**Hand-over note: alternator for a generating-set builder**

The customer builds diesel generating sets for hire fleets and building sites. He needs a single-bearing brushless alternator that bolts straight onto his engine. He will take 1,200 a year.

**Output**
- 60 kW at power factor 0.8, 400 V three-phase with neutral, 50 Hz at 1,500 rpm, continuous; 10% more for one hour.
- Voltage within 2.5% in steady running.
- It must excite itself, with no battery or outside supply.
- It must survive 2,000 rpm for two minutes after a governor fault.

**What it fits**
- Flywheel housing SAE J617 No. 2 and flywheel SAE J620 No. 11.5, with the flywheel's disc face 39.6 mm ahead of the housing face.
- The crankshaft may move 1 mm either way along its axis.
- Shaft 270 mm above the set's bed. Six bed holes for M20: 406 mm across, 203 mm pitch, the first pair 202 mm behind the housing face.
- Site cable up to 50 mm² a core, with M10 lugs, through an M50 × 1.5 gland in one side. Earth on M10.

**Room and handling**
- Under the canopy: 850 mm behind the housing face, 650 mm wide, 850 mm above the bed.
- At most 450 kg, for his hoist. It hangs from two points, and either one must hold it if a sling slips.

**Surroundings and service**
- Outdoors, up to 40 °C, IP23. The engine's hot side faces the alternator.
- Voltage adjustment and rectifier diodes must be reachable with the machine on the engine.

**Our means**
We are a normal electrical-machine works, with machining, sheet and plate work, welding, presses, winding and finishing. Outside we can call on foundries, forges, moulders for plastics and rubber, extruders, sintering firms, electronics assemblers and the usual stockists.

---

## What the engine and the site ask

50 Hz at 1,500 rpm means four poles. I rate the machine at 68 kW, 85 kVA, to leave room above the 60 kW asked. The line current is then 85,000 / (1.73 × 400) = 123 A. With 10% overload and an efficiency of about 0.9, the shaft takes 75,000 / 0.9 / 157 = 530 N m.

The other load cases are:
- 2,000 rpm, or 209 rad/s, which pulls the rotor's coils outward;
- the whole machine, about 3.9 kN, on one lifting point;
- 1 mm of crankshaft movement, which the rear bearing must follow.

## Fitting a 270 mm shaft height under a canopy

| Question | Chosen | Turned down, and why |
|---|---|---|
| Terminal box | Astride the frame; 770 mm high in all | On the side: frame 510 mm plus 277 mm of box makes 787 mm, over the 650 mm allowed |
| Frame | Hexagon, flat underneath, 223 mm below the axis | Round barrel of the same 255 mm radius: only 15 mm left above the bed, against 47 mm for feet |
| Fan | At the engine end, drawing from the rear | Drawing from the engine end: it would take in the engine's hot air |
| Exciter | Between main core and bearing | Behind the bearing: the field leads would have to pass through the 45 mm bearing seat |
| Regulator supply | Taps on the main winding | Permanent-magnet pilot machine: holds up a fault current, but is a second generator on the shaft |

From the engine back, the order is discs, hub, fan, main core, exciter, rectifier, bearing. The hexagon's corners leave air ducts along the core's back.

## A cage that is bored after welding

Two rings and six bars form a cage. The core's seat and both end registers are turned in one setting after welding, so weld distortion does not reach the air gap. The gap is 1.5 mm at the pole centres.

The 432 mm core is pressed against a step in the bars. Four 10 mm pins take its torque: 530 N m / 0.216 m / 4 = 610 N each, or 8 MPa in shear.

The lower shell is welded to the cage, and the feet to the shell. The upper shell unbolts, so the leads can be led out and the winding reached.

## Two halves that must stay in line

The crankshaft carries the rotor's front. Three spring-steel discs of 1.2 mm drive it. Three loose discs have a ninth of the bending stiffness of one 3.6 mm disc (3 × 1.2³ against 3.6³), so they let the shafts align themselves.

The 6309 bearing has 2 mm of room behind its outer ring. An O-ring keeps that ring from creeping and still lets it slide. Off the engine, though, the rotor could slide out when the machine hangs nose down, so a steel ring ahead of the bearing catches the outer ring after 3 mm, clear of its 1 mm of travel. Four M4 screws hold the catch ring to the bracket from the rear. The rotor's 1,350 N puts 340 N on each. The ring's lever and a jolt that doubles the load make that 340 × 15.5 / 4.5 × 2 = 2,340 N, under half the screw's proof load of 5,100 N.

The shaft is 70 mm at the hub. Taken at 62.5 mm under the keyway, 530 N m gives 11 MPa in torsion. Peaks from a short circuit, which load the stator's pins too, and from the engine's torsional vibration are still to be worked out with the engine's data.

## Holding the coils at 2,000 rpm

The pole shoes hold the coils' long sides, but the coil ends overhang the iron. Each end has about 1.5 kg of copper at a radius of 0.09 m: 1.5 × 0.09 × 209² = 5.9 kN. Two bars through each pole hold it, and its centre lies 23 mm out from the steel. Bars of 10 mm would take 2,950 × 23 / 98 = 690 MPa, and about 780 MPa with their own pull and the balance washers. Mild steel would bend, and even quenched and tempered 42CrMo4 yields at about 900 MPa. So the bars are of 42CrMo4 and 12 mm thick: 2,950 × 23 / 170 = 400 MPa, or about 460 in all. That costs some pole iron, and leaves 3.4 mm of it between a support bar and the nearest damper bar.

The bars' tapped ends also take the balance washers. Glass-reinforced wedges sit between the coils and bear on their sides.

## Making voltage from nothing

The stator has 48 slots. Coils span 8 of the 12 slots in a pole pitch, which removes the third harmonic. The slots are skewed by one pitch to smooth the slot ripple.

The fixed exciter field has twelve poles, so its rotor gives 150 Hz to six rotating diodes. The exciter stator is stamped from 2.5 mm low-carbon sheet and not annealed, so that it keeps some magnetism. That residual field is meant to start the regulator, but long storage may weaken it.

## Moving 7 kW of heat

I estimate 7 kW of losses and 0.3 m³/s of air: 7,000 / (1.2 × 1,005 × 0.3) = 19 K rise. Air enters through slotted panels on the frame's lower slopes and a louvred rear cover. It leaves through four openings of 112 × 163 mm in the adaptor. The 404 mm fan passes through the adaptor's 434 mm mouth, so the complete rotor slides in from the engine end.

## Pieces at 1,200 machines a year

| Pieces | Material | Process and what it asks |
|---|---|---|
| Rings | S355 front, S235 rear | Cut from plate with stock, turned on the welded frame |
| Bars | S235 | Sawn flats, bored in the frame |
| Shells, feet, box | S235, DC01 | Laser cut and folded; threads in thin sheet are clinch nuts |
| Outlet guards, inlet panels | S355, DC01 | Laser cut flat |
| Adaptor, rear bracket | Cast iron | Cast, registers turned; the bracket has 2° draft |
| Main and exciter rotor cores, stator core | M400-50A | Stamped; 350 sheets in each stator core justify the die |
| Exciter stator | DC01 | Stamped, 22 sheets welded along the back |
| Shaft | C45 | Turned, keyways milled, seats ground |
| Catch ring | S235 | Laser cut from 5 mm plate, drilled and tapped |
| Hub; fan | Ductile iron; A356 | Cast, bored, keyed and shrunk on |
| Coupling discs | Spring steel | Blanked in one stroke, so rim and holes run true |
| Damper plates and bars | Aluminium 1350 | Cut and sawn, welded together |
| Coil end supports, end insulators, rectifier carrier, terminal block | BMC | Pressed with 1° draft |
| Slot and pole liners | Aramid paper | Die-cut and folded |
| Links and terminals | Copper ETP | Cut from 5 mm sheet, tinned |

Bought parts include the bearing, keys, diodes, varistors, gland, seals and fasteners.

## Order of assembly

1. Weld, machine and paint the frame.
2. Wind and varnish the stator on the bench; press it in and pin it. Bolt on the adaptor.
3. Build the rotor: damper, core, coils, exciter rotor, rectifier, fan, hub. Balance it, hang the catch ring on the shaft and fit the bearing.
4. Slide the rotor in from the engine end. Fit the rear bracket with the exciter stator, led by a guide rod in one thread of the catch ring; screw the ring to it, then fit the discs.
5. Fit the upper shell, terminals, box, regulator and rear lifting lug.
6. Test, then close covers and guards.

## Verdict against the brief

- **60 kW, and 10% more for an hour:** to be tested; designed for 68 kW.
- **Voltage within 2.5%:** to be tested. It may overshoot briefly at start.
- **Self-excitation:** missed. After long storage the field may need flashing from a battery, which the brief rules out. Permanent magnets in the exciter stator must secure the starting field; their strength is to be worked out against the no-load voltage, between the 7 ampere-turns a pole that start the regulator and the 90 that no load takes.
- **2,000 rpm:** to be tested; the coil support bars work at about 460 MPa, half their yield.
- **Engine and bed interfaces:** met. Spigot 447.6 mm, 12 holes on 466.7 mm; discs 352.3 mm, 8 holes on 333.4 mm, their face 39.6 mm ahead of the flange. Shaft height 270 mm; six 22 mm foot holes, 406 mm across at 203 mm pitch, the first pair 202 mm back.
- **Crankshaft movement of 1 mm:** met, with 2 mm of room behind the bearing's outer ring and, in front of it, 1 mm of straight seat and 3 mm to the catch ring. At the rear, 1 mm is then left for heat growth and tolerances.
- **Cable and earth:** met for the M10 studs and the 50.3 mm gland hole. The gland opens to 36 mm, and a four-core cable of 50 mm² can be thicker, so the cable's fit is to be tested. If his cable is over 36 mm thick, will the buyer take an M63 gland?
- **Room:** met. 727 of 850 mm behind the housing face, 565 of 650 mm wide over gland and guard screws, 770 of 850 mm high over the lid screws. The 85 mm left in width can't take a bend in the site cable, so the buyer must say where it can run straight out of the canopy.
- **450 kg:** met by estimate, 385 kg; the first machine is to be weighed.
- **Either lifting point alone:** to be tested by a proof lift. In the front lug's crank, a 10 mm plate would take 3,900 N × 43 mm / 1,167 mm³ = 144 MPa, and a slipped sling's jolt can double that to 288, too near the yield of S355. So the lug is 12 mm thick: 3,900 × 43 / 1,680 = 100 MPa, or 200 with the jolt. On the rear lug alone the machine tilts nose down, and 0.8 of the pull bends its 12 mm plate at the upper bolt holes: 3,900 × 0.8 × 70 / 2,112 = 103 MPa, or 207 with the jolt.
- **40 °C:** to be tested; airflow and losses are estimates.
- **IP23:** guard slots are 7 and 7.5 mm wide, under the 12.5 mm limit, which keeps fingers out; spray is to be tested, and if it wets the winding, the flat outlet guards need hoods.
- **Service:** the voltage trimmer is behind a four-screw side cover: met. Diodes are reached through the inlet panels and rear cover; reach is to be tested, and each diode's lead must be unsoldered.

Two more points remain. The first stays open until the buyer agrees to the breaker: the regulator feeds from the machine's own output, so a short circuit starves it and the fault current is not sustained; breakers must be chosen for that, with an undervoltage release that opens them when the voltage collapses. Large sheet pieces don't fit the tumbler, so their edges must be broken by hand at the bench.

Open points, not yet in the model that follows:
- holding up its release: exciter magnets;
- to agree with the buyer: gland, the cable's way out, breaker.

design.py (build123d, millimetres) builds the pieces and their assembly, and ends with product, the parts list, where each made piece names the folder of its shop programs. Its other words: bodies: what moves as one, the first standing still; joins: how the copies of a body hold; joints: a tree, each at 0 in the pose drawn; order: each copy with the way it comes from, and how far; show: about six seconds of the product at work; stands: false if it is held, hung or bolted down; mounted: what a wall, door or bench holds; part_of: the larger machine; yearly: how many are made in a year; spec: the ratings, loads, sizes and flows of such a product; tools: tool points with their payload; harnesses: wires and cables with their ends, holds and runs, cut to length; tolerances: datums, sizes and fits that matter, by piece. Part 1 of 5:

FILE: design.py
"""Single-bearing brushless alternator: 68 kW, 85 kVA, 400 V, 50 Hz at 1500 rpm."""
from math import asin, atan2, cos, degrees, hypot, radians, sin, sqrt, tan

from build123d import *


# A size that ends in _X is a station behind the flange face; heights (_Z) count from the shaft's axis.
# A piece on the axis is drawn along its own z from its front face, with its y upward.
SHAFT_HEIGHT = 270
ROTOR_ANGLE = 21
CAST_DRAFT, MOULD_DRAFT, CAST_FILLET = 2, 1, 4
BRUSHED_EDGE, MACHINED_EDGE = 0.2, 0.5  # the break of cut edges that a hand meets
CLEAR = {3: 3.4, 4: 4.5, 5: 5.5, 6: 6.6, 8: 9, 10: 11, 12: 13.5, 16: 16.5}
PITCH = {3: 0.5, 4: 0.7, 5: 0.8, 6: 1, 8: 1.25, 10: 1.5, 16: 2}
HEX_HEAD = {5: (8, 3.5), 6: (10, 4), 10: (16, 6.4), 12: (18, 7.5), 16: (24, 10)}  # across flats, height
PAN_HEAD = {3: (5.6, 2.4), 4: (8, 3.1)}  # across, height
NUT_H = {5: 4.7, 6: 5.2, 10: 8.4}
WASHER = {5: (5.3, 10, 1), 6: (6.4, 12, 1.6), 10: (10.5, 20, 2), 12: (13, 24, 2.5), 16: (17, 30, 3)}  # bore, outside, thickness
CONICAL, CONTACT_WASHER = {4: (4.3, 9, 1), 5: (5.3, 11, 1.2), 6: (6.4, 14, 1.5), 10: (10.5, 23, 2.5)}, (10.2, 22, 1.6)  # DIN 6796 and NF E 25-511, drawn pressed flat
CLINCH, CLINCH_SHANK_L = {4: (5.4, 7.9, 2), 5: (6.4, 8.7, 2), 6: (8.7, 11, 4)}, 0.9  # self-clinching nuts: hole, body, height

# Adaptor, SAE J617 No. 2
SAE_SPIGOT_D, SAE_SPIGOT_L, SAE_PCD, SAE_HOLES, SAE_HOLE_D = 447.6, 5, 466.7, 12, 11
FLANGE_D, ADAPTOR_BORE = 498, 434
ADAPTOR_W, ADAPTOR_CROWN_Z, ADAPTOR_SIDE_Z, ADAPTOR_SHOULDER = 520, 260, 201, (238, 203)
ADAPTOR_FRONT_X, ADAPTOR_BACK_X = 5, 158
ADAPTOR_WALL, ADAPTOR_FRONT_WALL = 8, 10
SHROUD_X, SHROUD_BORE, NECK_BORE = 161, 340, 420
OUTLET_SIZE, OUTLET_R, OUTLET_BAR_W = (112, 163), 6, 20
GUARD_TAP_DEPTH = 12
ADAPTOR_PCD, ADAPTOR_BOLT_COUNT, REGISTER_L, REGISTER_PLAY = 462, 8, 4, 0.1

# Outlet guards and inlet panels
GUARD_X, GUARD_W, GUARD_H, GUARD_SCREW_GRID = 80, 134, 396, (110, 378)
GUARD_T = 2
GUARD_SLOT, GUARD_PITCH, GUARD_COUNT = (42, 7.5), (11.2, 46), (10, 8)
INLET_X, INLET_UP, INLET_SIZE, INLET_SCREW_GRID = 563, 10, (180, 190), (160, 170)
INLET_SLOT, INLET_PITCH, INLET_COUNT = (31, 7), (36.3, 11.6), (4, 14)
INLET_WINDOW = (144, 162)
PLATE_X, PLATE_UP, PLATE_SIZE, PLATE_T = 352, 5, (120, 125), 0.5

# Frame: a hexagon of two folded shells round a cage of rings and bars
HEX_Y, HEX_Z, HEX_LAP_Z, HEX_LEAN, HEX_R = 255, 223, 14, 32.5, 25
SHELL_T, LAP_EDGE_Z = 3, 13
RING_X, RING_T = 177, 20
FRAME_X = RING_X + RING_T
RING_BORE, REAR_RING_D, REAR_RING_BORE, REAR_RING_T = 436, 436, 376, 16
BRACKET_X, SHELL_END_X = 655, 677
BAR_H, SIDE_BAR_W, CORNER_BAR_W, CORNER_BAR_R, BAR_LEAD_IN = 35, 20, 12, 211.7, 8
SIDE_BAR_R = HEX_Y - 2 * SHELL_T - BAR_H
TOP_BAR_H, SHELL_PAD_L = 30, 400  # the upper bars stay clear of the bolted shell, which lies on strips of sponge
SHELL_HOLE_D = 13.5  # for M10, with room for the scatter of four bends and the welded cage
SHELL_BOLT_XS, LAP_NOTCH = (255, 368, 502, 636), 8
SHELL_TAP_DEPTH, DRAIN_D, DRAIN_XS = 20, 8, (230, 600)
SEAL_W, SEAL_T, SEAL_SQUEEZED, SEAL_END_Z = 5, 5, 3.5, 30  # between the front ring and the upper shell
BAR_STOP_L, BAR_RELIEF_R, BAR_RELIEF_L = 10, 220, 86
PIN_XS, PIN_D, PIN_L, PIN_HOLE_DEPTH = (305, 400), 10, 45, 47
FOOT_T, FOOT_R, FOOT_Y, FOOT_WEB_Y, FOOT_LEAN, FOOT_TOE = 6, 10, 229, 161, 15, (32, 52)
FOOT_INNER_Y, FOOT_RIB_XS, FOOT_RIB_FLOOR = 100, (250, 560), 12
FOOT_HOLE_D, FOOT_HOLE_END, FOOT_PITCH, FOOT_SPAN = 22, 25, 203, 406
FOOT_L = 2 * (FOOT_PITCH + FOOT_HOLE_END)

# Lifting lugs: both stand over the axis, and off the terminal box to clear a shackle
LUG_T, LUG_W, LUG_RIM, LUG_EYE_Z, LUG_EYE_D, LUG_CORNER, LUG_EDGE_R = 12, 70, 28, 342, 32, 15, 4
FRONT_LUG_KNEE_Z, FRONT_LUG_CRANK, FRONT_LUG_LEAN, LUG_BEND_R = 266, 43, 45, 25
FRONT_LUG_ROOT_Z = HEX_Z + 2  # the upper shell slides in under it, unbroken over the end winding
REAR_LUG_T, REAR_LUG_EYE_Z, REAR_LUG_EDGE, REAR_LUG_GAP = 12, 250, 15, 25
REAR_LUG_GRID, REAR_LUG_PCD, LUG_PAD_PLAY, LUG_WEB_Z = (80, 26), 400, 1.5, 150

# Terminal box
BOX_X, BOX_L, BOX_TOP_Z, BOX_T, BOX_FLANGE = 268, 414, 491, 2, 23
BOX_END_X, BOX_MID_X, BOX_Y = BOX_X + BOX_L, BOX_X + BOX_L / 2, HEX_Y + BOX_T
BOX_BEND, REAR_LUG_X = 2 * BOX_T, BOX_END_X + REAR_LUG_GAP
BOX_SCREW_EDGE, BOX_SCREW_ZS, LID_SCREW_Y = 12, (79, 262, 445), 160
PANEL_TIP_Z, EDGING_H, EDGING_T = 36, 14, 2
LID_OVER, LID_RIM, LID_EARS = 10, 10, (BOX_BEND, BOX_T - 0.4)
GASKET_T, GASKET_SQUEEZED, LID_SPACER_DS = 3, 2, (9, 14)  # a spacer at each screw stops the squeeze
LID_HOLE_D = 8  # for M5, whose nuts lie in four bolted panels
LID_Z = BOX_TOP_Z + GASKET_SQUEEZED + BOX_T
COVER_Z, COVER_SIZE, COVER_SCREW_GRID = 352, (242, 200), (202, 186)
COVER_WINDOW, SKIRT_PLAY = (180, 160), 1.5
REAR_COVER_D, REAR_WINDOW_D, REAR_COVER_PCDS = 306, 256, (290, 280)  # the upper screws lie further out, so that the louvres can only open downward
LOUVRE, LOUVRE_PITCH, LOUVRE_ROWS = (60, 14, 8), (70, 24), (1, 2, 3, 3, 3, 3, 3, 2, 1)
GLAND_D, GLAND_HOLE_D, GLAND_AF, GLAND_THREAD_L, GLAND_NUT_H = 50, 50.3, 57, 10, 6  # M50 x 1.5
GROMMET_X, GROMMET_Y, GROMMET_HOLE_D, GROMMET_BORE = 615, -30, 10, 4.5

# Main stator: 48 slots, two layers, twelve groups of four lap coils at 2/3 pitch
CORE_X, CORE_L, STATOR_D, STATOR_BORE, STATOR_PRESS = 265, 175, 432, 300, 0.08
SLOTS, SLOT_MOUTH, SLOT_TOP_R, SLOT_FLOOR_R, SLOT_TOP_W, SLOT_FLOOR_W, SLOT_CORNER = 48, 3.5, 151.5, 181.5, 11, 14.8, 3
LINER_T, LINER_CUFF, CLOSURE_T, SEPARATOR_R, SEPARATOR_LAP = 0.3, 6, 0.4, 167.5, 5
CORE_WELDS, CORE_WELD_R = 6, 3
GROUPS, COIL_SPAN, FIRST_SLOT, SLOT_ANGLE = 12, 8, 21, 360 / SLOTS
SKEW = SLOT_ANGLE  # of the slots along the bore: one pitch cancels the slot ripple in the voltage
SLOT_LEAN = degrees(atan2(STATOR_BORE * tan(radians(SKEW / 2)), CORE_L))
HEAD_GAP, HEAD_L, HEAD_RS, HEAD_CORNER, CROSSING_RS, CROSSING_BENDS = 25, 48, (154.5, 200), 10, (167, 188), (2, 168, 2)  # end windings
PAPER_PROUD, PAPER_LAP, COIL_SPREAD = 3, 10, 1.2
LACINGS, LACING_W, LACING_T = 24, 6, 0.3
HEAD_X, HEAD_ROOT, GROUP_ANGLE = CORE_X + CORE_L + HEAD_GAP, CORE_L / 2 + HEAD_GAP, (FIRST_SLOT - 0.5) * SLOT_ANGLE

# Main rotor: four salient poles
AIR_GAP, POLES, POLE_W, SHOE_W, SHOE_UNDER, SHOE_TIP = 1.5, 4, 90, 164, 116, 122
DAMPER_D, DAMPER_R, DAMPER_ANGLES, DAMPER_T, DAMPER_BORE = 6, 141, (-18, -9, 0, 9, 18), 3, 104
SUPPORT_T, SUPPORT_R, SUPPORT_LIP_T, SUPPORT_BAR_D, SUPPORT_BAR_SPAN, BAR_PLAY = 10, 5, 5, 12, 50, 0.25
POLE_LINER_T, POLE_CUFF, COIL_FOOT, COIL_BUILD, COIL_STEP = 0.5, 5, 60, 32, 24
COIL_TOP, COIL_SIDE = SHOE_UNDER - POLE_LINER_T, POLE_W / 2 + POLE_LINER_T + COIL_BUILD
POLE_L = CORE_L + 2 * DAMPER_T
BALANCE_WASHER, BALANCE_STACK, BALANCE_GAP, BALANCE_TAP_DEPTH = (6.4, 18, 1.6), 3, 3, 15  # ISO 7093
SUPPORT_BAR_L = POLE_L + 2 * (SUPPORT_T + COIL_BUILD + BALANCE_GAP)
WEDGE_HEEL, WEDGE_TOE, WEDGE_DUCT_D, WEDGE_DUCT_AT = 88, 86, 17, 92

# Coupling, SAE J620 No. 11.5
DISC_X, DISC_D, DISC_PCD, DISC_HOLES, DISC_T, DISCS = -39.6, 352.3, 333.4, 8, 1.2, 3
HUB_D, HUB_END_X, HUB_PCD, HUB_BOLT_COUNT, HUB_BOLT_ANGLE = 178, 15, 130, 8, 6
SPACER_T = 3
SPACER_X = DISC_X + DISCS * DISC_T
HUB_X = SPACER_X + SPACER_T
HUB_L, HUB_CHAMFER = HUB_END_X - HUB_X, 1

# Fan; its own z counts from the back of its disc, which is thicker than the blades that it feeds as the casting freezes
FAN_X, FAN_DISC_D, FAN_DISC_T, FAN_RIM_H, FAN_HUB_D, FAN_NOSE, FAN_RIBS, FAN_RIB_R, FAN_RIB_H = 102, 340, 7, 22, 100, 76, 4, 95, 25
FAN_TAIL, FAN_D, FAN_EYE_D, FAN_BLADES, FAN_BLADE_H, FAN_BLADE_T = 28, 404, 224, 12, 53, 6.5
FAN_TAIL_D, FAN_SEAT_L, FAN_BLADE_DRAFT, FAN_ROOT_R = 120, 40, 1.2, 3
FAN_LAND_D, FAN_LAND_L, FAN_FOOT_W, FAN_FOOT_T = 91, 16, 13.5, 4

# Exciter: twelve fixed poles round a three-phase rotor
EXCITER_X, EXCITER_L, EXCITER_D, EXCITER_BORE, EXCITER_GAP, EXCITER_PCD = 525, 55, 298, 192, 1, 280
EXCITER_POLES, EXCITER_YOKE_R, EXCITER_POLE_W, EXCITER_SHOE_W, EXCITER_SHOE_R = 12, 131, 25, 38, 101
EXCITER_SHEET_T = 2.5  # the field is steady, so its laminations may be thick
FIRST_POLE_ANGLE = 105  # each screw hole lies behind a pole, where the yoke carries little flux
EXCITER_COIL_BUILD, EXCITER_COIL_H, EXCITER_CUFF, SADDLE_R, CHEEK_T = 12.5, 25, 4, 3, 2.5
EXCITER_COIL_R, SADDLE_T = EXCITER_SHOE_R + LINER_T, EXCITER_CUFF + SADDLE_R
EXCITER_EYE = (EXCITER_L + 2 * SADDLE_T, EXCITER_POLE_W + 2 * LINER_T)
ARMATURE_SLOTS, ARMATURE_SLOT_W, ARMATURE_MOUTH, ARMATURE_FLOOR_R, ARMATURE_TOP_R = 36, 7, 2.5, 78, 92
ARMATURE_CORNER, ARMATURE_WEDGE_T, ARMATURE_CUFF = 1.5, 1, 3
ARMATURE_HEAD_GAP, ARMATURE_HEAD_L, ARMATURE_HEAD_RS, BAND_W, BAND_T = 4, 15, (72, 91), 10, 1.5

# Rotating rectifier
CARRIER_D, CARRIER_PLAY, CARRIER_T, CARRIER_LEG_L, CARRIER_LEG_D, CARRIER_LEG_R, CARRIER_LEG_ANGLE = 184, 0.3, 6, 26, 22, 46, 67.5
INSERT_D, INSERT_L, INSERT_BOSS_D = 9, 8, 18
CARRIER_SLEEVE = (CLEAR[6], 12, CARRIER_LEG_L + CARRIER_T)  # bore, outside, length
CLAMP_RING, CLAMP_NOTCH_W = (71, 120, 8), 16  # bore, outside, thickness
CARRIER_X = EXCITER_X + EXCITER_L + CARRIER_LEG_L
SINK_RS, SINK_T, SINK_SPAN, SINK_SCREW_ANGLE = (59, 90), 3, 152, 68
SINK_X = CARRIER_X + CARRIER_T
DIODE_R, DIODE_ANGLES, DIODE_STUD_L, DIODE_H = 74, (45, 90, 135), 11, 24
TRAP_AF, TRAP_DEPTH, TRAP_FLOOR_T, TRAP_HOLE_D, TRAP_MOUTH_D, TRAP_MOUTH_DEPTH = 10.3, 7.5, 2, 7, 14.6, 2.2  # for a diode's nut and its unpressed washer
TAIL_HOLE_R, FIELD_HOLE_R, LEAD_HOLE_D, VARISTOR_TAB_T = 52, 43, 10, 0.8
FIELD_HOLE_ANGLE = 90 - SINK_SCREW_ANGLE
RECTIFIER_ANGLE = ROTOR_ANGLE + 135 - FIELD_HOLE_ANGLE  # the field leads run between the poles

# Rear bracket and bearing 6309, sealed and greased for life
BEARING_X, BEARING_BORE, BEARING_D, BEARING_W, BEARING_SPLIT_D, BEARING_FLOAT = 645, 45, 100, 25, 62.6, 2
CATCH_D, CATCH_T, CATCH_PCD, CATCH_SEAT_X, CATCH_SPOT_D, CATCH_SCREW_L = 126, 5, 117, 673, 10, 35  # the screws' heads lie sunk in the bracket's hub
BRACKET_D, BRACKET_RIM_BORE, BRACKET_T, BRACKET_PCD, BRACKET_HUB_D, BRACKET_EYE_D = 428, 356, 12, 404, 130, 90
SPOKES, SPOKE_W, SPOKE_H, WINDOW_R, POST_RS, POST_W, BOSS_D, SPOT_FACE_D = 4, 38, 14, 12, (129, 163), 26, 24, 26
POST_TAP_DEPTH, BOSS_TAP_DEPTH, HEEL_TAP_DEPTH, SEAT_PLAY, CAP_W, CAP_T = 18, 11, 20, 0.02, 8, 1.5
O_RING_CORD, O_RING_GROOVE = 3, (4, 2.4)
CIRCLIP_BORE, CIRCLIP_D, CIRCLIP_T, CIRCLIP_GROOVE_W = 42.5, 52, 1.75, 1.85  # DIN 471

# Shaft
SHAFT_X, HUB_SEAT_D = -56, 70
SHAFT_END_X, FAN_SEAT_D, COLLAR_D, CORE_SEAT_D, WAIST_D, EXCITER_SEAT_D, SHOULDER_D = 676, 75, 88, 80, 70, 60, 54
HUB_SHRINK, SHRINK, SLIP, BEARING_PRESS, PILOT_PLAY = 0.1, 0.08, 0.04, 0.01, 0.1
LEAD_IN, SHOULDER_R = (0.5, 1), 2
RELIEF_R, RELIEF_DEPTH, RELIEF_W, RELIEF_RAMP = 0.8, 0.3, 2.5, 15  # DIN 509 E
CENTRE_D, CENTRE_MOUTH_D, CENTRE_DEPTH = 4, 8.5, 7.4  # DIN 332 A
SHAFT_L, CIRCLIP_Z = SHAFT_END_X - SHAFT_X, BEARING_X + BEARING_W - SHAFT_X
# Keys to DIN 6885: middle, seat, width, height, length, depth in the shaft
HUB_KEY = ((HUB_X + HUB_END_X) / 2, HUB_SEAT_D, 20, 12, 40, 7.5)
FAN_KEY = (FAN_X + 3, FAN_SEAT_D, *HUB_KEY[2:])
CORE_KEY = (CORE_X + CORE_L / 2, CORE_SEAT_D, 22, 14, 140, 9)
EXCITER_KEY = (EXCITER_X + EXCITER_L / 2, EXCITER_SEAT_D, 18, 11, 45, 7)
KEYS = (HUB_KEY, FAN_KEY, CORE_KEY, EXCITER_KEY)

# Main terminals, linked in series star. Each stator lug lies under its link. The load lugs go on top, on the studs U1, V1, W1 and W6 (neutral),
# and point to the rear between the barriers: the gland lies 135 behind the studs, and a lug of 50 mm2 with its bend takes 95
TERMINAL_X, TERMINAL_Y, STAND_W, STAND_H, STAND_L, STAND_FOOT = 340, 28, 76, 50, 150, 22
# Each lead, from the near side to the far, with the coil group that it comes from; the groups follow as U, -W, V, -U, W, -V
STUD_NAMES = {"U2": 9, "U5": 0, "V2": 11, "V5": 2, "W2": 1, "W5": 10, "U1": 6, "V1": 8, "W1": 4, "W6": 7, "V6": 5, "U6": 3}
STUD_PITCH, STUD_L = 34, 45
STUD_Y = {name: TERMINAL_Y + (k - (len(STUD_NAMES) - 1) / 2) * STUD_PITCH for k, name in enumerate(STUD_NAMES)}
BLOCK_L, BLOCK_W, BLOCK_H, BLOCK_WALL, BLOCK_SOCKET_AF, BLOCK_SLOT, BLOCK_RIB = 412, 34, 30, 8, 17, (20, 5), (4, 2)
BARRIER_T, BARRIER_H, BARRIER_REACH, BARRIERS_AFTER = 6, 30, 54, ("U5", "V5", "W5", "U1", "V1", "W1")
BLOCK_FOOT, BLOCK_SCREW_GRID, SLEEVE_BORE, SLEEVE_D, SLEEVE_L = (68, 158), (51, 3 * STUD_PITCH), 10.2, 13, 8.3
LINK_W, LINK_T = 25, 5
EARTH_X, EARTH_Y, EARTH_H, EARTH_TAB_W, EARTH_TAB_T = 600, 95, 32, 40, 4
BLOCK_Z = HEX_Z + STAND_H
LINK_Z = BLOCK_Z + BLOCK_H + WASHER[10][2] + NUT_H[10]
LEAD_PITCH, LEAD_D, LEAD_WINDOW, LEAD_PLATE, LEAD_PLATE_T, LEAD_PLATE_R, LEAD_SCREW_GRID = 14, 9.2, (26, 180), (30, 200), 6, 5, (44, 170)
LEAD_NOTCH_D, LEAD_NOTCH_CHAMFER, BRAID_T = 10, 0.8, 0.5
LEAD_X, LANE_R, LEAD_BEND = HEAD_X + HEAD_L + PAPER_PROUD + LACING_T + LEAD_D / 2, HEAD_RS[0], 26  # the leads lie side by side on the rear end winding
LEAD_ROOTS = ((15, LANE_R), (15, 162.5), (30, 173), (45, 177.5), (75, 191.5), (75, 200.5))  # for each lane, the angle on the coil group and the radius
LEAD_Y = {name: (k - (len(STUD_NAMES) - 1) / 2) * LEAD_PITCH for k, name in enumerate(STUD_NAMES)}
REST_X, REST_H, REST_FOOT_W, REST_W, REST_WING, REST_LEAN, REST_TIE_AT, REST_BRIDGE = 484, 62, 160, 290, 26, 45, 16, 12
REST_SPREAD, REST_RUN = 0.5, 130  # at their ties the leads have gone half their way sideways, and slant over this run
CLIP_X, CLIP_Y, CLIP_BORE, CLIP_W, CLIP_T, CLIP_REACH = 565, -94, 5, 10, 1, 11

# Voltage regulator
PCB_SIZE, PCB_T, PCB_R, PCB_HOLE_GRID, PCB_HOLE_D, PCB_RIM, PCB_LEAD_L = (135, 100), 1.6, 2, (115, 80), 4.3, 4, 1.2
TRAY_SIZE, TRAY_H, TRAY_WALL, TRAY_R, TRAY_FILLET, TRAY_BOSS_D, TRAY_BOSS_H, TRAY_LAND = (142, 107), 19, 2, 4, 1.5, 8.5, 6, 1
RESIN_COVER, CONNECTOR_WELL, FUSE_WELL, TRIMMER_WELL_D, SCREW_WELL_D, COOLER_WELL_GAP = 10, (24, 20), (30, 14), 16, 11, 1.5
MOUNT_D, MOUNT_H, MOUNT_THREAD_L = 15, 15, 6
CRADLE_W, CRADLE_H, CRADLE_DEPTH, CRADLE_FOOT = 220, 178, 60, 22
CONNECTOR_X, CONNECTOR_Y, FUSE_AT = {"J1": -25, "J2": 25}, -44, (-10, -31)
TRIMMER_X, TRIMMER_Y = {"VOLTS": -38, "STABILITY": -20, "KNEE": 34}, 40
TRANSISTOR_AT, TRANSISTOR_LEGS, TRANSISTOR_HOLE_H, TRANSISTOR_TAB_T = (47, -11), ((-2.54, -3), (0, -8), (2.54, -3)), 19, 1.3  # TO-220
COOLER_SIZE, COOLER_BASE_T, COOLER_LEG_W, COOLER_FIN_T, COOLER_FIN_PITCH = (32, 16, 28), 5, 6, 1.6, 7.2
TIE_SLOT, TIE_BRIDGE, TIE_DROP = (3, 6), 8, 83


# ---------------------------------------------------------------- places

def point(x, y, z):
    """A point of the product, with z counted from the axis."""
    return Vector(x, y, SHAFT_HEIGHT + z)


def place(x, y, z, up=(0, 0, 1), along=(1, 0, 0)):
    return Location(Plane(point(x, y, z), x_dir=along, z_dir=up))


def axial(x, angle=0):
    """On the axis at station x, with z to the rear."""
    return place(x, 0, 0, (1, 0, 0), (0, 1, 0)) * Rot(0, 0, angle)


def flank(side, x, y, z):
    """On an upright side (-1 near, 1 far), with z outward and y upward."""
    return place(x, side * y, z, (0, side, 0), (-side, 0, 0))


def slope_y(z, off=0):
    """Half the hexagon's width at height z, off outside its skin."""
    return HEX_Y - (abs(z) - HEX_LAP_Z) * tan(radians(HEX_LEAN)) + off / cos(radians(HEX_LEAN))


def belly(side, x, up):
    """On a lower slope of the frame, with z outward and y up the slope."""
    c, s = cos(radians(HEX_LEAN)), sin(radians(HEX_LEAN))
    apothem = HEX_Y * c + HEX_LAP_Z * s
    return place(x, side * apothem * c, -apothem * s, (0, side * c, -s), (-side, 0, 0)) * Pos(0, up)


def polar(r, angle):
    return Rot(0, 0, angle) * Pos(r, 0)


def circle_of(base, pcd, count, start=0):
    return [base * polar(pcd / 2, start + 360 * k / count) for k in range(count)]


def corners_of(base, grid):
    return [base * Pos(i * grid[0] / 2, j * grid[1] / 2) for i in (-1, 1) for j in (-1, 1)]


def raised(places, by):
    return [p * Pos(0, 0, by) for p in places]


def flipped(places):
    return [p * Rot(180, 0, 0) for p in places]


def behind(places, depth):
    """Where the nuts sit, for screws that pass through this much."""
    return flipped(raised(places, -depth))


def seen_from(base, places):
    """The places in the coordinates of a piece that stands at base."""
    return [base.inverse() * p for p in places]


SIDES = (-1, 1)
HEX_FLAT_Y = slope_y(HEX_Z)
CORNER_ANGLE = degrees(atan2(HEX_Z, HEX_FLAT_Y))
TOP_BAR_ANGLES, CORNER_ANGLES = (CORNER_ANGLE, 180 - CORNER_ANGLE), (180 + CORNER_ANGLE, -CORNER_ANGLE)
ABOUT_FACE = Rot(0, 180, 0)

GUARDS = [flank(s, GUARD_X, ADAPTOR_W / 2, 0) for s in SIDES]
OUTLETS = [guard * Pos(0, s * (OUTLET_SIZE[1] + OUTLET_BAR_W) / 2) for guard in GUARDS for s in SIDES]
INLETS = [belly(s, INLET_X, INLET_UP) for s in SIDES]
COVERS = [flank(s, BOX_MID_X, BOX_Y, COVER_Z) for s in SIDES]
SIDE_PANELS = {s: flank(s, BOX_MID_X, BOX_Y, 0) * ABOUT_FACE for s in SIDES}
END_PANEL = axial(BOX_END_X) * ABOUT_FACE
LID = place(BOX_MID_X, 0, LID_Z, (0, 0, -1))
GASKET = place(BOX_MID_X, 0, BOX_TOP_Z)
STAND = place(TERMINAL_X, TERMINAL_Y, HEX_Z)
BLOCK = place(TERMINAL_X, TERMINAL_Y, BLOCK_Z)
LEAD_EXIT = place(LEAD_X, 0, HEX_Z)
REST = place(REST_X, REST_SPREAD * TERMINAL_Y, HEX_Z)
LEAD_SLANT = {name: degrees(atan2(y - STUD_Y[name], REST_RUN)) for name, y in LEAD_Y.items()}
LEAD_TIES = [place(REST_X, y, HEX_Z + REST_H) * Rot(0, REST_LEAN, 0) * Pos(-REST_TIE_AT, REST_SPREAD * (STUD_Y[name] - y)) * Rot(0, 0, LEAD_SLANT[name])
             for name, y in LEAD_Y.items()]
GROMMET = place(GROMMET_X, GROMMET_Y, HEX_Z)
CLIP = place(CLIP_X, CLIP_Y, HEX_Z) * Rot(0, 0, -45)
CRADLE = flank(-1, BOX_MID_X, HEX_Y - CRADLE_DEPTH, COVER_Z)
TRAY = CRADLE * Pos(0, 0, BOX_T + MOUNT_H)
PCB = TRAY * Pos(0, 0, TRAY_BOSS_H)
COOLER = PCB * Pos(*TRANSISTOR_AT, PCB_T)
COOLER_FEET = [Pos(s * (COOLER_SIZE[0] - COOLER_LEG_W) / 2, COOLER_SIZE[1] / 2) for s in SIDES]
TRANSISTOR_SEAT = Pos(0, 0, TRANSISTOR_HOLE_H) * Rot(90, 0, 0)
# Angles on the stator count at its rear end winding; each slot leans about its own radius, in the middle of the core
MID_CORE, SKEWED = axial(CORE_X + CORE_L / 2, -SKEW / 2), Rot(-SLOT_LEAN, 0, 0)
SLOT_PLACES = [p * SKEWED for p in circle_of(MID_CORE, 0, SLOTS)]
GROUP_PLACES = circle_of(MID_CORE, 0, GROUPS, GROUP_ANGLE)
PAPER_PLACES = [p * Pos(0, 0, s * (HEAD_ROOT + HEAD_L / 2)) * Rot(0, 0, s * SKEW / 2) for s in SIDES for p in GROUP_PLACES]
LACING_PLACES = [p * turn * Pos(0, 0, HEAD_ROOT) * Rot(0, 0, SKEW / 2) for turn in (Rot(180, 0, 0), Pos()) for p in circle_of(MID_CORE, 0, LACINGS, GROUP_ANGLE + SLOT_ANGLE)]
ARMATURE_PLACES = circle_of(axial(EXCITER_X - ARMATURE_CUFF), 0, ARMATURE_SLOTS, ROTOR_ANGLE)
POLE_PLACES = [axial(CORE_X + CORE_L / 2, ROTOR_ANGLE + 360 * k / POLES) for k in range(POLES)]
POLE_ENDS = [p * turn for p in POLE_PLACES for turn in (Pos(), ABOUT_FACE)]
DAMPER_SPOTS = [p for a in DAMPER_ANGLES for p in circle_of(Pos(), 2 * DAMPER_R, POLES, a)]
SUPPORT_BAR_SPOTS = [p * Pos(0, s * SUPPORT_BAR_SPAN / 2) for p in circle_of(Pos(), 2 * (SHOE_UNDER + SUPPORT_LIP_T) + SUPPORT_BAR_D, POLES) for s in SIDES]
EXCITER_SPOKES = circle_of(axial(EXCITER_X + EXCITER_L / 2), 0, EXCITER_POLES, FIRST_POLE_ANGLE)
EXCITER_POLE_PLACES = [p * Pos(EXCITER_COIL_R, 0) * Rot(0, 90, 0) for p in EXCITER_SPOKES]
EXCITER_POLE_ENDS = [p * turn * Pos(EXCITER_COIL_R + EXCITER_COIL_H / 2, 0, EXCITER_L / 2) for turn in (Rot(180, 0, 0), Pos()) for p in EXCITER_SPOKES]
EXCITER_SHEET_PLACES = [axial(EXCITER_X + k * EXCITER_SHEET_T) for k in range(round(EXCITER_L / EXCITER_SHEET_T))]
SINKS = [axial(SINK_X, RECTIFIER_ANGLE + a) for a in (0, 180)]
CARRIER_LEGS = circle_of(Pos(), 2 * CARRIER_LEG_R, 4, CARRIER_LEG_ANGLE)
DIODE_SPOTS = [polar(DIODE_R, a) for a in DIODE_ANGLES]
SINK_SCREW_SPOTS = [polar(DIODE_R, 90 + s * SINK_SCREW_ANGLE) for s in SIDES]
DIODES = raised([sink * p for sink in SINKS for p in DIODE_SPOTS], SINK_T)
BAR_ENDS = [turn * Pos(0, 0, SUPPORT_BAR_L / 2) for turn in (ABOUT_FACE, Pos())]
# Which bars take washers, and how many, differs from rotor to rotor
BALANCE_SEATS = [POLE_PLACES[0] * spot * bar_end for bar_end in BAR_ENDS for spot in SUPPORT_BAR_SPOTS[1:3]]
PINS = [flank(s, x, SIDE_BAR_R + BAR_H, 0) for s in SIDES for x in PIN_XS]

# Seats of the fasteners: z points out of the work
ADAPTOR_BOLTS = flipped(circle_of(axial(SHROUD_X), ADAPTOR_PCD, ADAPTOR_BOLT_COUNT, 180 / ADAPTOR_BOLT_COUNT))
BRACKET_BOLTS = circle_of(axial(BRACKET_X + BRACKET_T), BRACKET_PCD, 4)
CATCH_SCREWS = circle_of(axial(CATCH_SEAT_X), CATCH_PCD, 4, 45)
EXCITER_SCREWS = flipped(circle_of(axial(EXCITER_X), EXCITER_PCD, 4, 45))
HUB_BOLTS = flipped(circle_of(axial(DISC_X, ROTOR_ANGLE), HUB_PCD, HUB_BOLT_COUNT, HUB_BOLT_ANGLE))
SHELL_BOLTS = [flank(s, x, BOX_Y if x > BOX_X else HEX_Y, 0) for s in SIDES for x in SHELL_BOLT_XS]
# The rear lug's upper bolts pass through the bracket into the frame's steel ring; the lower ones hold its heel
LUG_BOLT_Z = sqrt(REAR_LUG_PCD ** 2 - REAR_LUG_GRID[0] ** 2) / 2
LUG_BOLT_SPOTS, LUG_PAD_SPOTS, HEEL_BOLT_SPOTS = ([Pos(s * REAR_LUG_GRID[0] / 2, LUG_BOLT_Z - share * REAR_LUG_GRID[1]) for s in SIDES] for share in (0, 0.5, 1))
LUG_BOLTS, HEEL_BOLTS = ([axial(REAR_LUG_X + REAR_LUG_T) * p for p in spots] for spots in (LUG_BOLT_SPOTS, HEEL_BOLT_SPOTS))
GUARD_SCREWS = raised([p for guard in GUARDS for p in corners_of(guard, GUARD_SCREW_GRID)], GUARD_T)
INLET_SCREWS = raised([p for inlet in INLETS for p in corners_of(inlet, INLET_SCREW_GRID)], GUARD_T)
COVER_SCREWS = raised([p for cover in COVERS for p in corners_of(cover, COVER_SCREW_GRID)], BOX_T)
PANEL_SCREWS = [flank(s, BOX_MID_X + e * (BOX_L / 2 - BOX_SCREW_EDGE), BOX_Y, z) for s in SIDES for e in SIDES for z in BOX_SCREW_ZS]
LID_SCREWS = [*corners_of(place(BOX_MID_X, 0, LID_Z), (BOX_L - 2 * BOX_SCREW_EDGE, 2 * LID_SCREW_Y)), *(place(BOX_MID_X, s * (BOX_Y - BOX_SCREW_EDGE), LID_Z) for s in SIDES)]
REAR_SCREW_SPOTS = [polar(REAR_COVER_PCDS[k // 2] / 2, 45 + 90 * k) for k in range(SPOKES)]
REAR_SCREWS = [axial(BOX_END_X + BOX_T) * p for p in REAR_SCREW_SPOTS]
LEAD_SCREWS = raised(corners_of(LEAD_EXIT, LEAD_SCREW_GRID), LEAD_PLATE_T)
BLOCK_SCREWS = raised(corners_of(BLOCK, BLOCK_SCREW_GRID), BLOCK_WALL)
CARRIER_SCREWS = [SINKS[0] * leg for leg in CARRIER_LEGS]
SINK_SCREWS = [sink * p for sink in SINKS for p in SINK_SCREW_SPOTS]
STUDS = [place(TERMINAL_X, y, BLOCK_Z + BLOCK_H) for y in STUD_Y.values()]
STUD_TOPS = raised(STUDS, WASHER[10][2] + NUT_H[10] + LINK_T)
SERIES_LINKS = [place(TERMINAL_X, STUD_Y[phase + "2"] + STUD_PITCH / 2, LINK_Z) for phase in "UVW"]
EARTH = flank(1, EARTH_X, EARTH_Y, HEX_Z + EARTH_H)
EARTH_NUT = EARTH * Pos(0, 0, CONTACT_WASHER[2])

# Clinch nuts carry every thread in sheet: for each sheet, their size and seats
END_NUTS = behind(PANEL_SCREWS, 2 * BOX_T) + behind(LID_SCREWS[:4], 2 * BOX_T + GASKET_SQUEEZED)
SIDE_NUTS = behind(COVER_SCREWS, 2 * BOX_T) + behind(LID_SCREWS[4:], 2 * BOX_T + GASKET_SQUEEZED)
CLINCHED = {"Lower shell": (4, behind(INLET_SCREWS, GUARD_T + SHELL_T)), "Regulator bracket": (4, flipped(corners_of(CRADLE, PCB_HOLE_GRID))),
            "Upper shell": (5, behind([*corners_of(LEAD_EXIT, LEAD_SCREW_GRID), CLIP], SHELL_T)), "Terminal bracket": (6, behind(BLOCK_SCREWS, BLOCK_WALL + SHELL_T)),
            "Front panel": (5, [p for p in END_NUTS if p.position.X < BOX_MID_X]), "End panel": (5, [p for p in END_NUTS if p.position.X > BOX_MID_X]),
            "Near side panel": (5, [p for p in SIDE_NUTS if p.position.Y < 0]), "Far side panel": (5, [p for p in SIDE_NUTS if p.position.Y > 0])}
CLINCH_SEATS = {size: [seat for d, seats in CLINCHED.values() if d == size for seat in seats] for size in CLINCH}


# ---------------------------------------------------------------- shared features

def outline(corners):
    """A face through corners (x, y) or (x, y, radius)."""
    spots, stops, edges = [Vector(c[0], c[1]) for c in corners], [], []
    for k, (corner, spot) in enumerate(zip(corners, spots)):
        if len(corner) == 2:
            stops.append((spot, spot))
            continue
        back, on = (spots[k - 1] - spot).normalized(), (spots[(k + 1) % len(spots)] - spot).normalized()
        half, r = radians(back.get_angle(on)) / 2, corner[2]
        stops.append((spot + back * (r / tan(half)), spot + on * (r / tan(half))))
        edges.append(Edge.make_three_point_arc(stops[-1][0], spot + (back + on).normalized() * (r / sin(half) - r), stops[-1][1]))
    edges += [Edge.make_line(stops[k - 1][1], stop[0]) for k, stop in enumerate(stops) if (stop[0] - stops[k - 1][1]).length > 1e-6]
    face = Face(Wire(edges))
    return face if face.normal_at().Z > 0 else -face


def folded(line, t, radii):
    """The section of a sheet that lies on the left of a line, with these inner bend radii."""
    spots = [Vector(*p) for p in line]
    ways = [(b - a).normalized() for a, b in zip(spots, spots[1:])]
    lefts = [Vector(-w.Y, w.X) for w in ways]
    this, other = [line[0]], [tuple(spots[0] + lefts[0] * t)[:2]]
    for k, r in enumerate(radii):
        turns_left = ways[k].cross(ways[k + 1]).Z > 0
        across = spots[k + 1] + (lefts[k] + lefts[k + 1]) * (t / (1 + lefts[k].dot(lefts[k + 1])))
        this.append((*line[k + 1], r + t if turns_left else r))
        other.append((across.X, across.Y, r if turns_left else r + t))
    return outline([*this, line[-1], tuple(spots[-1] + lefts[-1] * t)[:2], *other[::-1]])


def mirrored(half):
    """A line that is symmetric about the y axis, from one half."""
    return [*half, *((-p[0], *p[1:]) for p in half[::-1])]


def turned(profile, mode=Mode.ADD):
    """Revolves corners (r, z) or (r, z, radius) about z."""
    revolve(Plane.XZ * outline(profile), Axis.Z, mode=mode)


def drill(places, d, depth):
    """Holes that go down from each place."""
    with Locations(*places):
        Cylinder(d / 2, depth, align=(Align.CENTER, Align.CENTER, Align.MAX), mode=Mode.SUBTRACT)


def tap_blind(places, d, depth):
    drill(places, d, depth)
    drill(places, round(d - PITCH[d], 1), depth + 3 * PITCH[d])


def clinch_holes(sheet, base, t):
    """The holes for the clinch nuts of a sheet that stands at base."""
    d, seats = CLINCHED[sheet]
    drill(seen_from(base, seats), CLINCH[d][0], t)


def cored(places, d, length):
    """Moulded holes that widen upward from each place."""
    with Locations(*places):
        Cone(d / 2, d / 2 + length * tan(radians(MOULD_DRAFT)), length, align=(Align.CENTER, Align.CENTER, Align.MIN), mode=Mode.SUBTRACT)


def fold_up(start, end, height, brushed=False, ear=0):
    """A box panel's flange on the edge from start to end; the panel lies on the left. Ears run on past both ends of the bend."""
    a, b = Vector(*start), Vector(*end)
    way, half = (b - a).normalized(), (b - a).length / 2
    with BuildPart() as flange:
        extrude(folded([(0, 0), (BOX_BEND, 0), (BOX_BEND, height)], BOX_T, [BOX_T]), half, both=True)
        if brushed:
            chamfer([e for e in flange.edges() if e.center().X > 0.01 and (abs(e.center().Z) > 0.01 or e.center().Y > height - 0.01)], BRUSHED_EDGE)
        if ear:
            with Locations((BOX_T, BOX_BEND)):
                Box(BOX_T, height - BOX_BEND, 2 * (half + ear), align=(Align.MIN, Align.MIN, Align.CENTER))
            if brushed:
                chamfer([e for e in flange.edges() if abs(e.center().Z) > half + ear - 0.01 or e.center().Y > height - 0.01], BRUSHED_EDGE)
        # The root runs on unbroken into the panel
        Box(2 * BRUSHED_EDGE, BOX_T, 2 * half, align=(Align.MAX, Align.MIN, Align.CENTER))
    add(Plane((a + b) / 2, x_dir=(way.Y, -way.X, 0), z_dir=-way) * flange.part)


def brush(part, t):
    """Breaks the edges between the two skins of a sheet and its cut faces."""
    cut = ShapeList(f for f in part.faces() if 2 * f.area < t * sum(e.length for e in f.edges()))
    skins = set((part.faces() - cut).edges())
    chamfer([e for e in cut.edges() if e in skins], BRUSHED_EDGE)


def keyway(key):
    """The width of the keyway in a bore, and its top's distance from the axis."""
    _, d, w, h, _, sunk = key
    return w + SLIP, d / 2 + h - sunk + 0.3


def keyed_bore(key):
    """The section of a bore with its keyway toward y."""
    with BuildSketch() as bore:
        Circle(key[1] / 2)
        Rectangle(*keyway(key), align=(Align.CENTER, Align.MIN))
    return bore.sketch


def bore_line(d, start, end):
    """Corners (r, z) of a bore with a lead-in at each end."""
    return [(d / 2 + LEAD_IN[0], start), (d / 2, start + LEAD_IN[1]), (d / 2, end - LEAD_IN[1]), (d / 2 + LEAD_IN[0], end)]


def roots(part, z):
    """The edges round the feet of what stands, off the axis, on the flat face at height z."""
    floor = max((f for f in part.faces().filter_by(Plane.XY) if abs(f.center().Z - z) < 0.001), key=lambda f: f.area)
    return [e for wire in floor.inner_wires() if hypot(wire.center(CenterOf.MASS).X, wire.center(CenterOf.MASS).Y) > 1 for e in wire.edges()]


def ring(bore, outside, t):
    with BuildPart() as part:
        with BuildSketch():
            Circle(outside / 2)
            Circle(bore / 2, mode=Mode.SUBTRACT)
        extrude(amount=t)
    return part.part


def rod(d, length):
    with BuildPart() as part:
        Cylinder(d / 2, length)
    return part.part


# ---------------------------------------------------------------- frame

RING_RIM = [(HEX_Y - MACHINED_EDGE, 0), (HEX_Y, MACHINED_EDGE), (HEX_Y, RING_T - BRUSHED_EDGE), (HEX_Y - BRUSHED_EDGE, RING_T)]


def make_front_ring():
    with BuildPart() as part:
        turned([(RING_BORE / 2 + 1, 0), *RING_RIM, (RING_BORE / 2, RING_T), (RING_BORE / 2, 1)])
        drill(seen_from(axial(RING_X), ADAPTOR_BOLTS), 12, FRAME_X - SHROUD_X)
    return part.part


def make_rear_ring():
    """Notches locate the six bars for welding."""
    with BuildPart() as part:
        with BuildSketch():
            Circle(REAR_RING_D / 2)
            Circle(REAR_RING_BORE / 2, mode=Mode.SUBTRACT)
            for r, w, angles in ((SIDE_BAR_R, SIDE_BAR_W, (0, 180)), (SIDE_BAR_R, CORNER_BAR_W, TOP_BAR_ANGLES), (CORNER_BAR_R, CORNER_BAR_W, CORNER_ANGLES)):
                with Locations(*(polar(r, a) for a in angles)):
                    Rectangle(BAR_H, w + 0.4, align=(Align.MIN, Align.CENTER), mode=Mode.SUBTRACT)
            with Locations(*circle_of(Pos(), BRACKET_PCD, len(BRACKET_BOLTS)), *LUG_BOLT_SPOTS):
                Circle(10 / 2, mode=Mode.SUBTRACT)
        extrude(amount=REAR_RING_T)
    return part.part


# Turned lines (r, z) of the bars: the stator's seat up to the step that stops the core, and a relief round the winding's links and leads
BAR_SEAT = [(RING_BORE / 2, 0), (STATOR_D / 2, BAR_LEAD_IN), (STATOR_D / 2, CORE_X + CORE_L - FRAME_X)]
BAR_RELIEF = [(r, BAR_SEAT[-1][1] + BAR_STOP_L + z) for r, z in ((HEAD_RS[1], -BAR_LEAD_IN), (BAR_RELIEF_R, BAR_LEAD_IN), (BAR_RELIEF_R, BAR_RELIEF_L - BAR_LEAD_IN), (HEAD_RS[1], BAR_RELIEF_L + BAR_LEAD_IN))]


def landing_bar(r, w, h=BAR_H):
    """A flat bar on edge, bored in the welded frame."""
    with BuildPart() as part:
        with BuildSketch():
            with Locations((r, 0)):
                Rectangle(h, w, align=(Align.MIN, Align.CENTER))
        extrude(amount=BRACKET_X - FRAME_X)
        turned([(0, 0), *BAR_SEAT, (0, BAR_SEAT[-1][1])], Mode.SUBTRACT)
        turned(BAR_RELIEF, Mode.SUBTRACT)
    return part.part


def make_side_bar():
    def on_edge(xs):
        return [Pos(SIDE_BAR_R + BAR_H, 0, x - FRAME_X) * Rot(0, 90, 0) for x in xs]

    with BuildPart() as part:
        add(landing_bar(SIDE_BAR_R, SIDE_BAR_W))
        tap_blind(on_edge(SHELL_BOLT_XS), 10, SHELL_TAP_DEPTH)
        drill(on_edge(PIN_XS), PIN_D, BAR_H)
    return part.part


def make_corner_bar():
    return landing_bar(CORNER_BAR_R, CORNER_BAR_W)


def make_top_bar():
    return landing_bar(SIDE_BAR_R, CORNER_BAR_W, TOP_BAR_H)


LOWER_KNEE_Z = HEX_LAP_Z + SHELL_T / tan(radians(HEX_LEAN))
LOWER_SHELL_LINE = mirrored([(SHELL_T - HEX_Y, SIDE_BAR_W / 2), (SHELL_T - HEX_Y, -LOWER_KNEE_Z), (-HEX_FLAT_Y, -HEX_Z)])
UPPER_SHELL_LINE = mirrored([(HEX_Y, -LAP_EDGE_Z), (HEX_Y, HEX_LAP_Z), (HEX_FLAT_Y, HEX_Z)])
SHELL_RADII = (SHELL_T, HEX_R - SHELL_T, HEX_R - SHELL_T, SHELL_T)


def make_lower_shell(brushed=True):
    base = axial(FRAME_X)
    with BuildPart() as part:
        extrude(folded(LOWER_SHELL_LINE, SHELL_T, SHELL_RADII), SHELL_END_X - FRAME_X)
        with BuildSketch(*seen_from(base, INLETS)):
            RectangleRounded(*INLET_WINDOW, 5)
        extrude(amount=-SHELL_T, mode=Mode.SUBTRACT)
        if brushed:
            brush(part, SHELL_T)
        clinch_holes("Lower shell", base, SHELL_T)
        drill(seen_from(base, SHELL_BOLTS), SHELL_HOLE_D, BOX_T + 2 * SHELL_T)
        drill(seen_from(base, raised(PINS, SHELL_T)), SHELL_HOLE_D, SHELL_T)
        # Drains for condensed water, under the front end winding and behind the exciter
        drill(seen_from(base, [place(x, 0, SHELL_T - HEX_Z) for x in DRAIN_XS]), DRAIN_D, SHELL_T)
    return part.part


def make_upper_shell(brushed=True):
    base = axial(FRAME_X)
    with BuildPart() as part:
        extrude(Pos(0, 0, SEAL_SQUEEZED) * folded(UPPER_SHELL_LINE, SHELL_T, SHELL_RADII), SHELL_END_X - FRAME_X - SEAL_SQUEEZED)
        # Notches clear the welds of the side bars
        with BuildSketch():
            for s in SIDES:
                with Locations(Pos(s * HEX_Y, HEX_LAP_Z) * Rot(0, 0, s * HEX_LEAN) * Pos(0, LAP_NOTCH)):
                    Rectangle(50, 40, align=(Align.CENTER, Align.MAX))
        extrude(amount=LAP_NOTCH + 1, mode=Mode.SUBTRACT)
        with BuildSketch(*seen_from(base, [LEAD_EXIT])):
            RectangleRounded(*LEAD_WINDOW, 8)
        extrude(amount=-SHELL_T, mode=Mode.SUBTRACT)
        if brushed:
            brush(part, SHELL_T)
        clinch_holes("Upper shell", base, SHELL_T)
        drill(seen_from(base, [GROMMET]), GROMMET_HOLE_D, SHELL_T)
        drill(seen_from(base, SHELL_BOLTS), SHELL_HOLE_D, BOX_T + SHELL_T)
    return part.part


FOOT_H = SHAFT_HEIGHT - HEX_Z
FOOT_LINE = [(FOOT_Y, FOOT_T), (FOOT_WEB_Y, FOOT_T), (FOOT_WEB_Y - (FOOT_H - FOOT_T) * tan(radians(FOOT_LEAN)), FOOT_H), (FOOT_INNER_Y, FOOT_H)]


def make_far_foot(brushed=True):
    """A Z of plate; only its sole runs on beside the front ring."""
    with BuildPart() as part:
        extrude(Plane.YZ * folded(FOOT_LINE, FOOT_T, (FOOT_R, FOOT_R)), FOOT_L)
        Box(FOOT_TOE[0], FOOT_Y - FOOT_TOE[1], FOOT_H, align=Align.MIN, mode=Mode.SUBTRACT)
        with Locations((FOOT_L / 2, FOOT_SPAN / 2)):
            with GridLocations(FOOT_PITCH, 0, 3, 1):
                Hole(FOOT_HOLE_D / 2)
        if brushed:
            brush(part, FOOT_T)
    return part.part


def make_near_foot(brushed=True):
    with BuildPart() as part:
        add(make_far_foot(brushed))
        mirror(about=Plane.XZ, mode=Mode.REPLACE)
    return part.part

def make_foot_rib():
    """Ties the webs of both feet under the shell, so that they don't splay under the torque of a short circuit."""
    def web(z):
        return FOOT_WEB_Y - (z - FOOT_T) * tan(radians(FOOT_LEAN)) - FOOT_T / cos(radians(FOOT_LEAN)), z

    under, step = FOOT_H - FOOT_T, FOOT_INNER_Y - 1
    with BuildPart() as part:
        extrude(outline(mirrored([web(FOOT_RIB_FLOOR), (*web(under), FOOT_R + 2), (step, under), (step, FOOT_H)])), FOOT_T)
    return part.part


def lug_face(foot, eye_z):
    """A lifting lug as seen along the shaft; foot gives the right half of its outline below the eye."""
    top = eye_z + LUG_RIM
    half = [*foot, (LUG_W / 2, top - LUG_CORNER), (LUG_W / 2 - LUG_CORNER, top)]
    with BuildSketch() as face:
        add(outline(mirrored([(*corner, LUG_EDGE_R) for corner in half])))
        with Locations((0, eye_z)):
            Circle(LUG_EYE_D / 2, mode=Mode.SUBTRACT)
    return face.sketch


def make_front_lug():
    line = [(FRONT_LUG_ROOT_Z, 0), (FRONT_LUG_KNEE_Z, 0), (FRONT_LUG_KNEE_Z + FRONT_LUG_CRANK / tan(radians(FRONT_LUG_LEAN)), -FRONT_LUG_CRANK), (LUG_EYE_Z + LUG_RIM, -FRONT_LUG_CRANK)]
    face = lug_face([(LUG_W / 2, FRONT_LUG_ROOT_Z)], LUG_EYE_Z)
    with BuildPart() as part:
        extrude(Plane.YZ * folded(line, LUG_T, [LUG_BEND_R] * 2), LUG_W, both=True)
        extrude(face, FRONT_LUG_CRANK + LUG_T, both=True, mode=Mode.INTERSECT)
    return part.part


def make_rear_lug():
    # A flat plate on two rows of bolts, with its eye close above them
    half = REAR_LUG_GRID[0] / 2 + REAR_LUG_EDGE
    face = lug_face([(half, LUG_BOLT_Z - REAR_LUG_GRID[1] - REAR_LUG_EDGE), (half, LUG_BOLT_Z + REAR_LUG_EDGE)], REAR_LUG_EYE_Z)
    with BuildPart() as part:
        extrude(face, REAR_LUG_T)
        drill(raised(LUG_BOLT_SPOTS + HEEL_BOLT_SPOTS, REAR_LUG_T), CLEAR[10], REAR_LUG_T)
    return part.part


def make_inlet_panel():
    with BuildPart() as part:
        with BuildSketch():
            RectangleRounded(*INLET_SIZE, 3)
            with GridLocations(*INLET_PITCH, *INLET_COUNT):
                RectangleRounded(*INLET_SLOT, 2, mode=Mode.SUBTRACT)
            with GridLocations(*INLET_SCREW_GRID, 2, 2):
                Circle(CLEAR[4] / 2, mode=Mode.SUBTRACT)
        extrude(amount=GUARD_T)
    return part.part


def make_rating_plate(brushed=True):
    with BuildPart() as part:
        with BuildSketch():
            RectangleRounded(*PLATE_SIZE, 2)
        extrude(amount=PLATE_T)
        if brushed:
            chamfer(part.edges().group_by(Axis.Z)[-1], BRUSHED_EDGE)
    return part.part


# ---------------------------------------------------------------- adaptor

def adaptor_section():
    """Flat sides, and a crowned top and bottom that ease out at the shoulders."""
    side, shoulder = (ADAPTOR_W / 2, ADAPTOR_SIDE_Z), ADAPTOR_SHOULDER
    with BuildSketch() as section:
        with BuildLine():
            Polyline((side[0], 0), side, shoulder)
            ThreePointArc(shoulder, (0, ADAPTOR_CROWN_Z), (-shoulder[0], shoulder[1]))
            Polyline((-shoulder[0], shoulder[1]), (-side[0], side[1]), (-side[0], 0))
            mirror(about=Plane.XZ)
        make_face()
        fillet([v for v in section.vertices() if abs(abs(v.X) - shoulder[0]) < 0.01], 40)
    return section.sketch


def fan_chamber():
    """The cored room inside the adaptor; its corners stay solid for the guard screws."""
    front, back = MOUTH_END_X, ADAPTOR_BACK_X - ADAPTOR_WALL
    corner = (ADAPTOR_W / 2 - ADAPTOR_WALL, ADAPTOR_SIDE_Z - 2 * ADAPTOR_WALL)
    with BuildPart() as room:
        with BuildSketch(Plane.XY.offset(front)) as section:
            with BuildLine():
                for s in SIDES:
                    ThreePointArc((corner[0], s * corner[1]), (0, s * (ADAPTOR_CROWN_Z - ADAPTOR_WALL)), (-corner[0], s * corner[1]))
                    Line((s * corner[0], corner[1]), (s * corner[0], -corner[1]))
            make_face()
            fillet(section.vertices(), ADAPTOR_WALL)
        extrude(amount=back - front)
        fillet(room.edges().filter_by(Plane.XY), CAST_FILLET)
    return room.part


# Turned lines (r, station): the SAE 2 spigot and face, the bore within them, the neck with the frame's register, and the throat that shrouds the fan and seats the bolts
SPIGOT_R, REGISTER_R, ADAPTOR_END_X = SAE_SPIGOT_D / 2, (RING_BORE - REGISTER_PLAY) / 2, RING_X + REGISTER_L
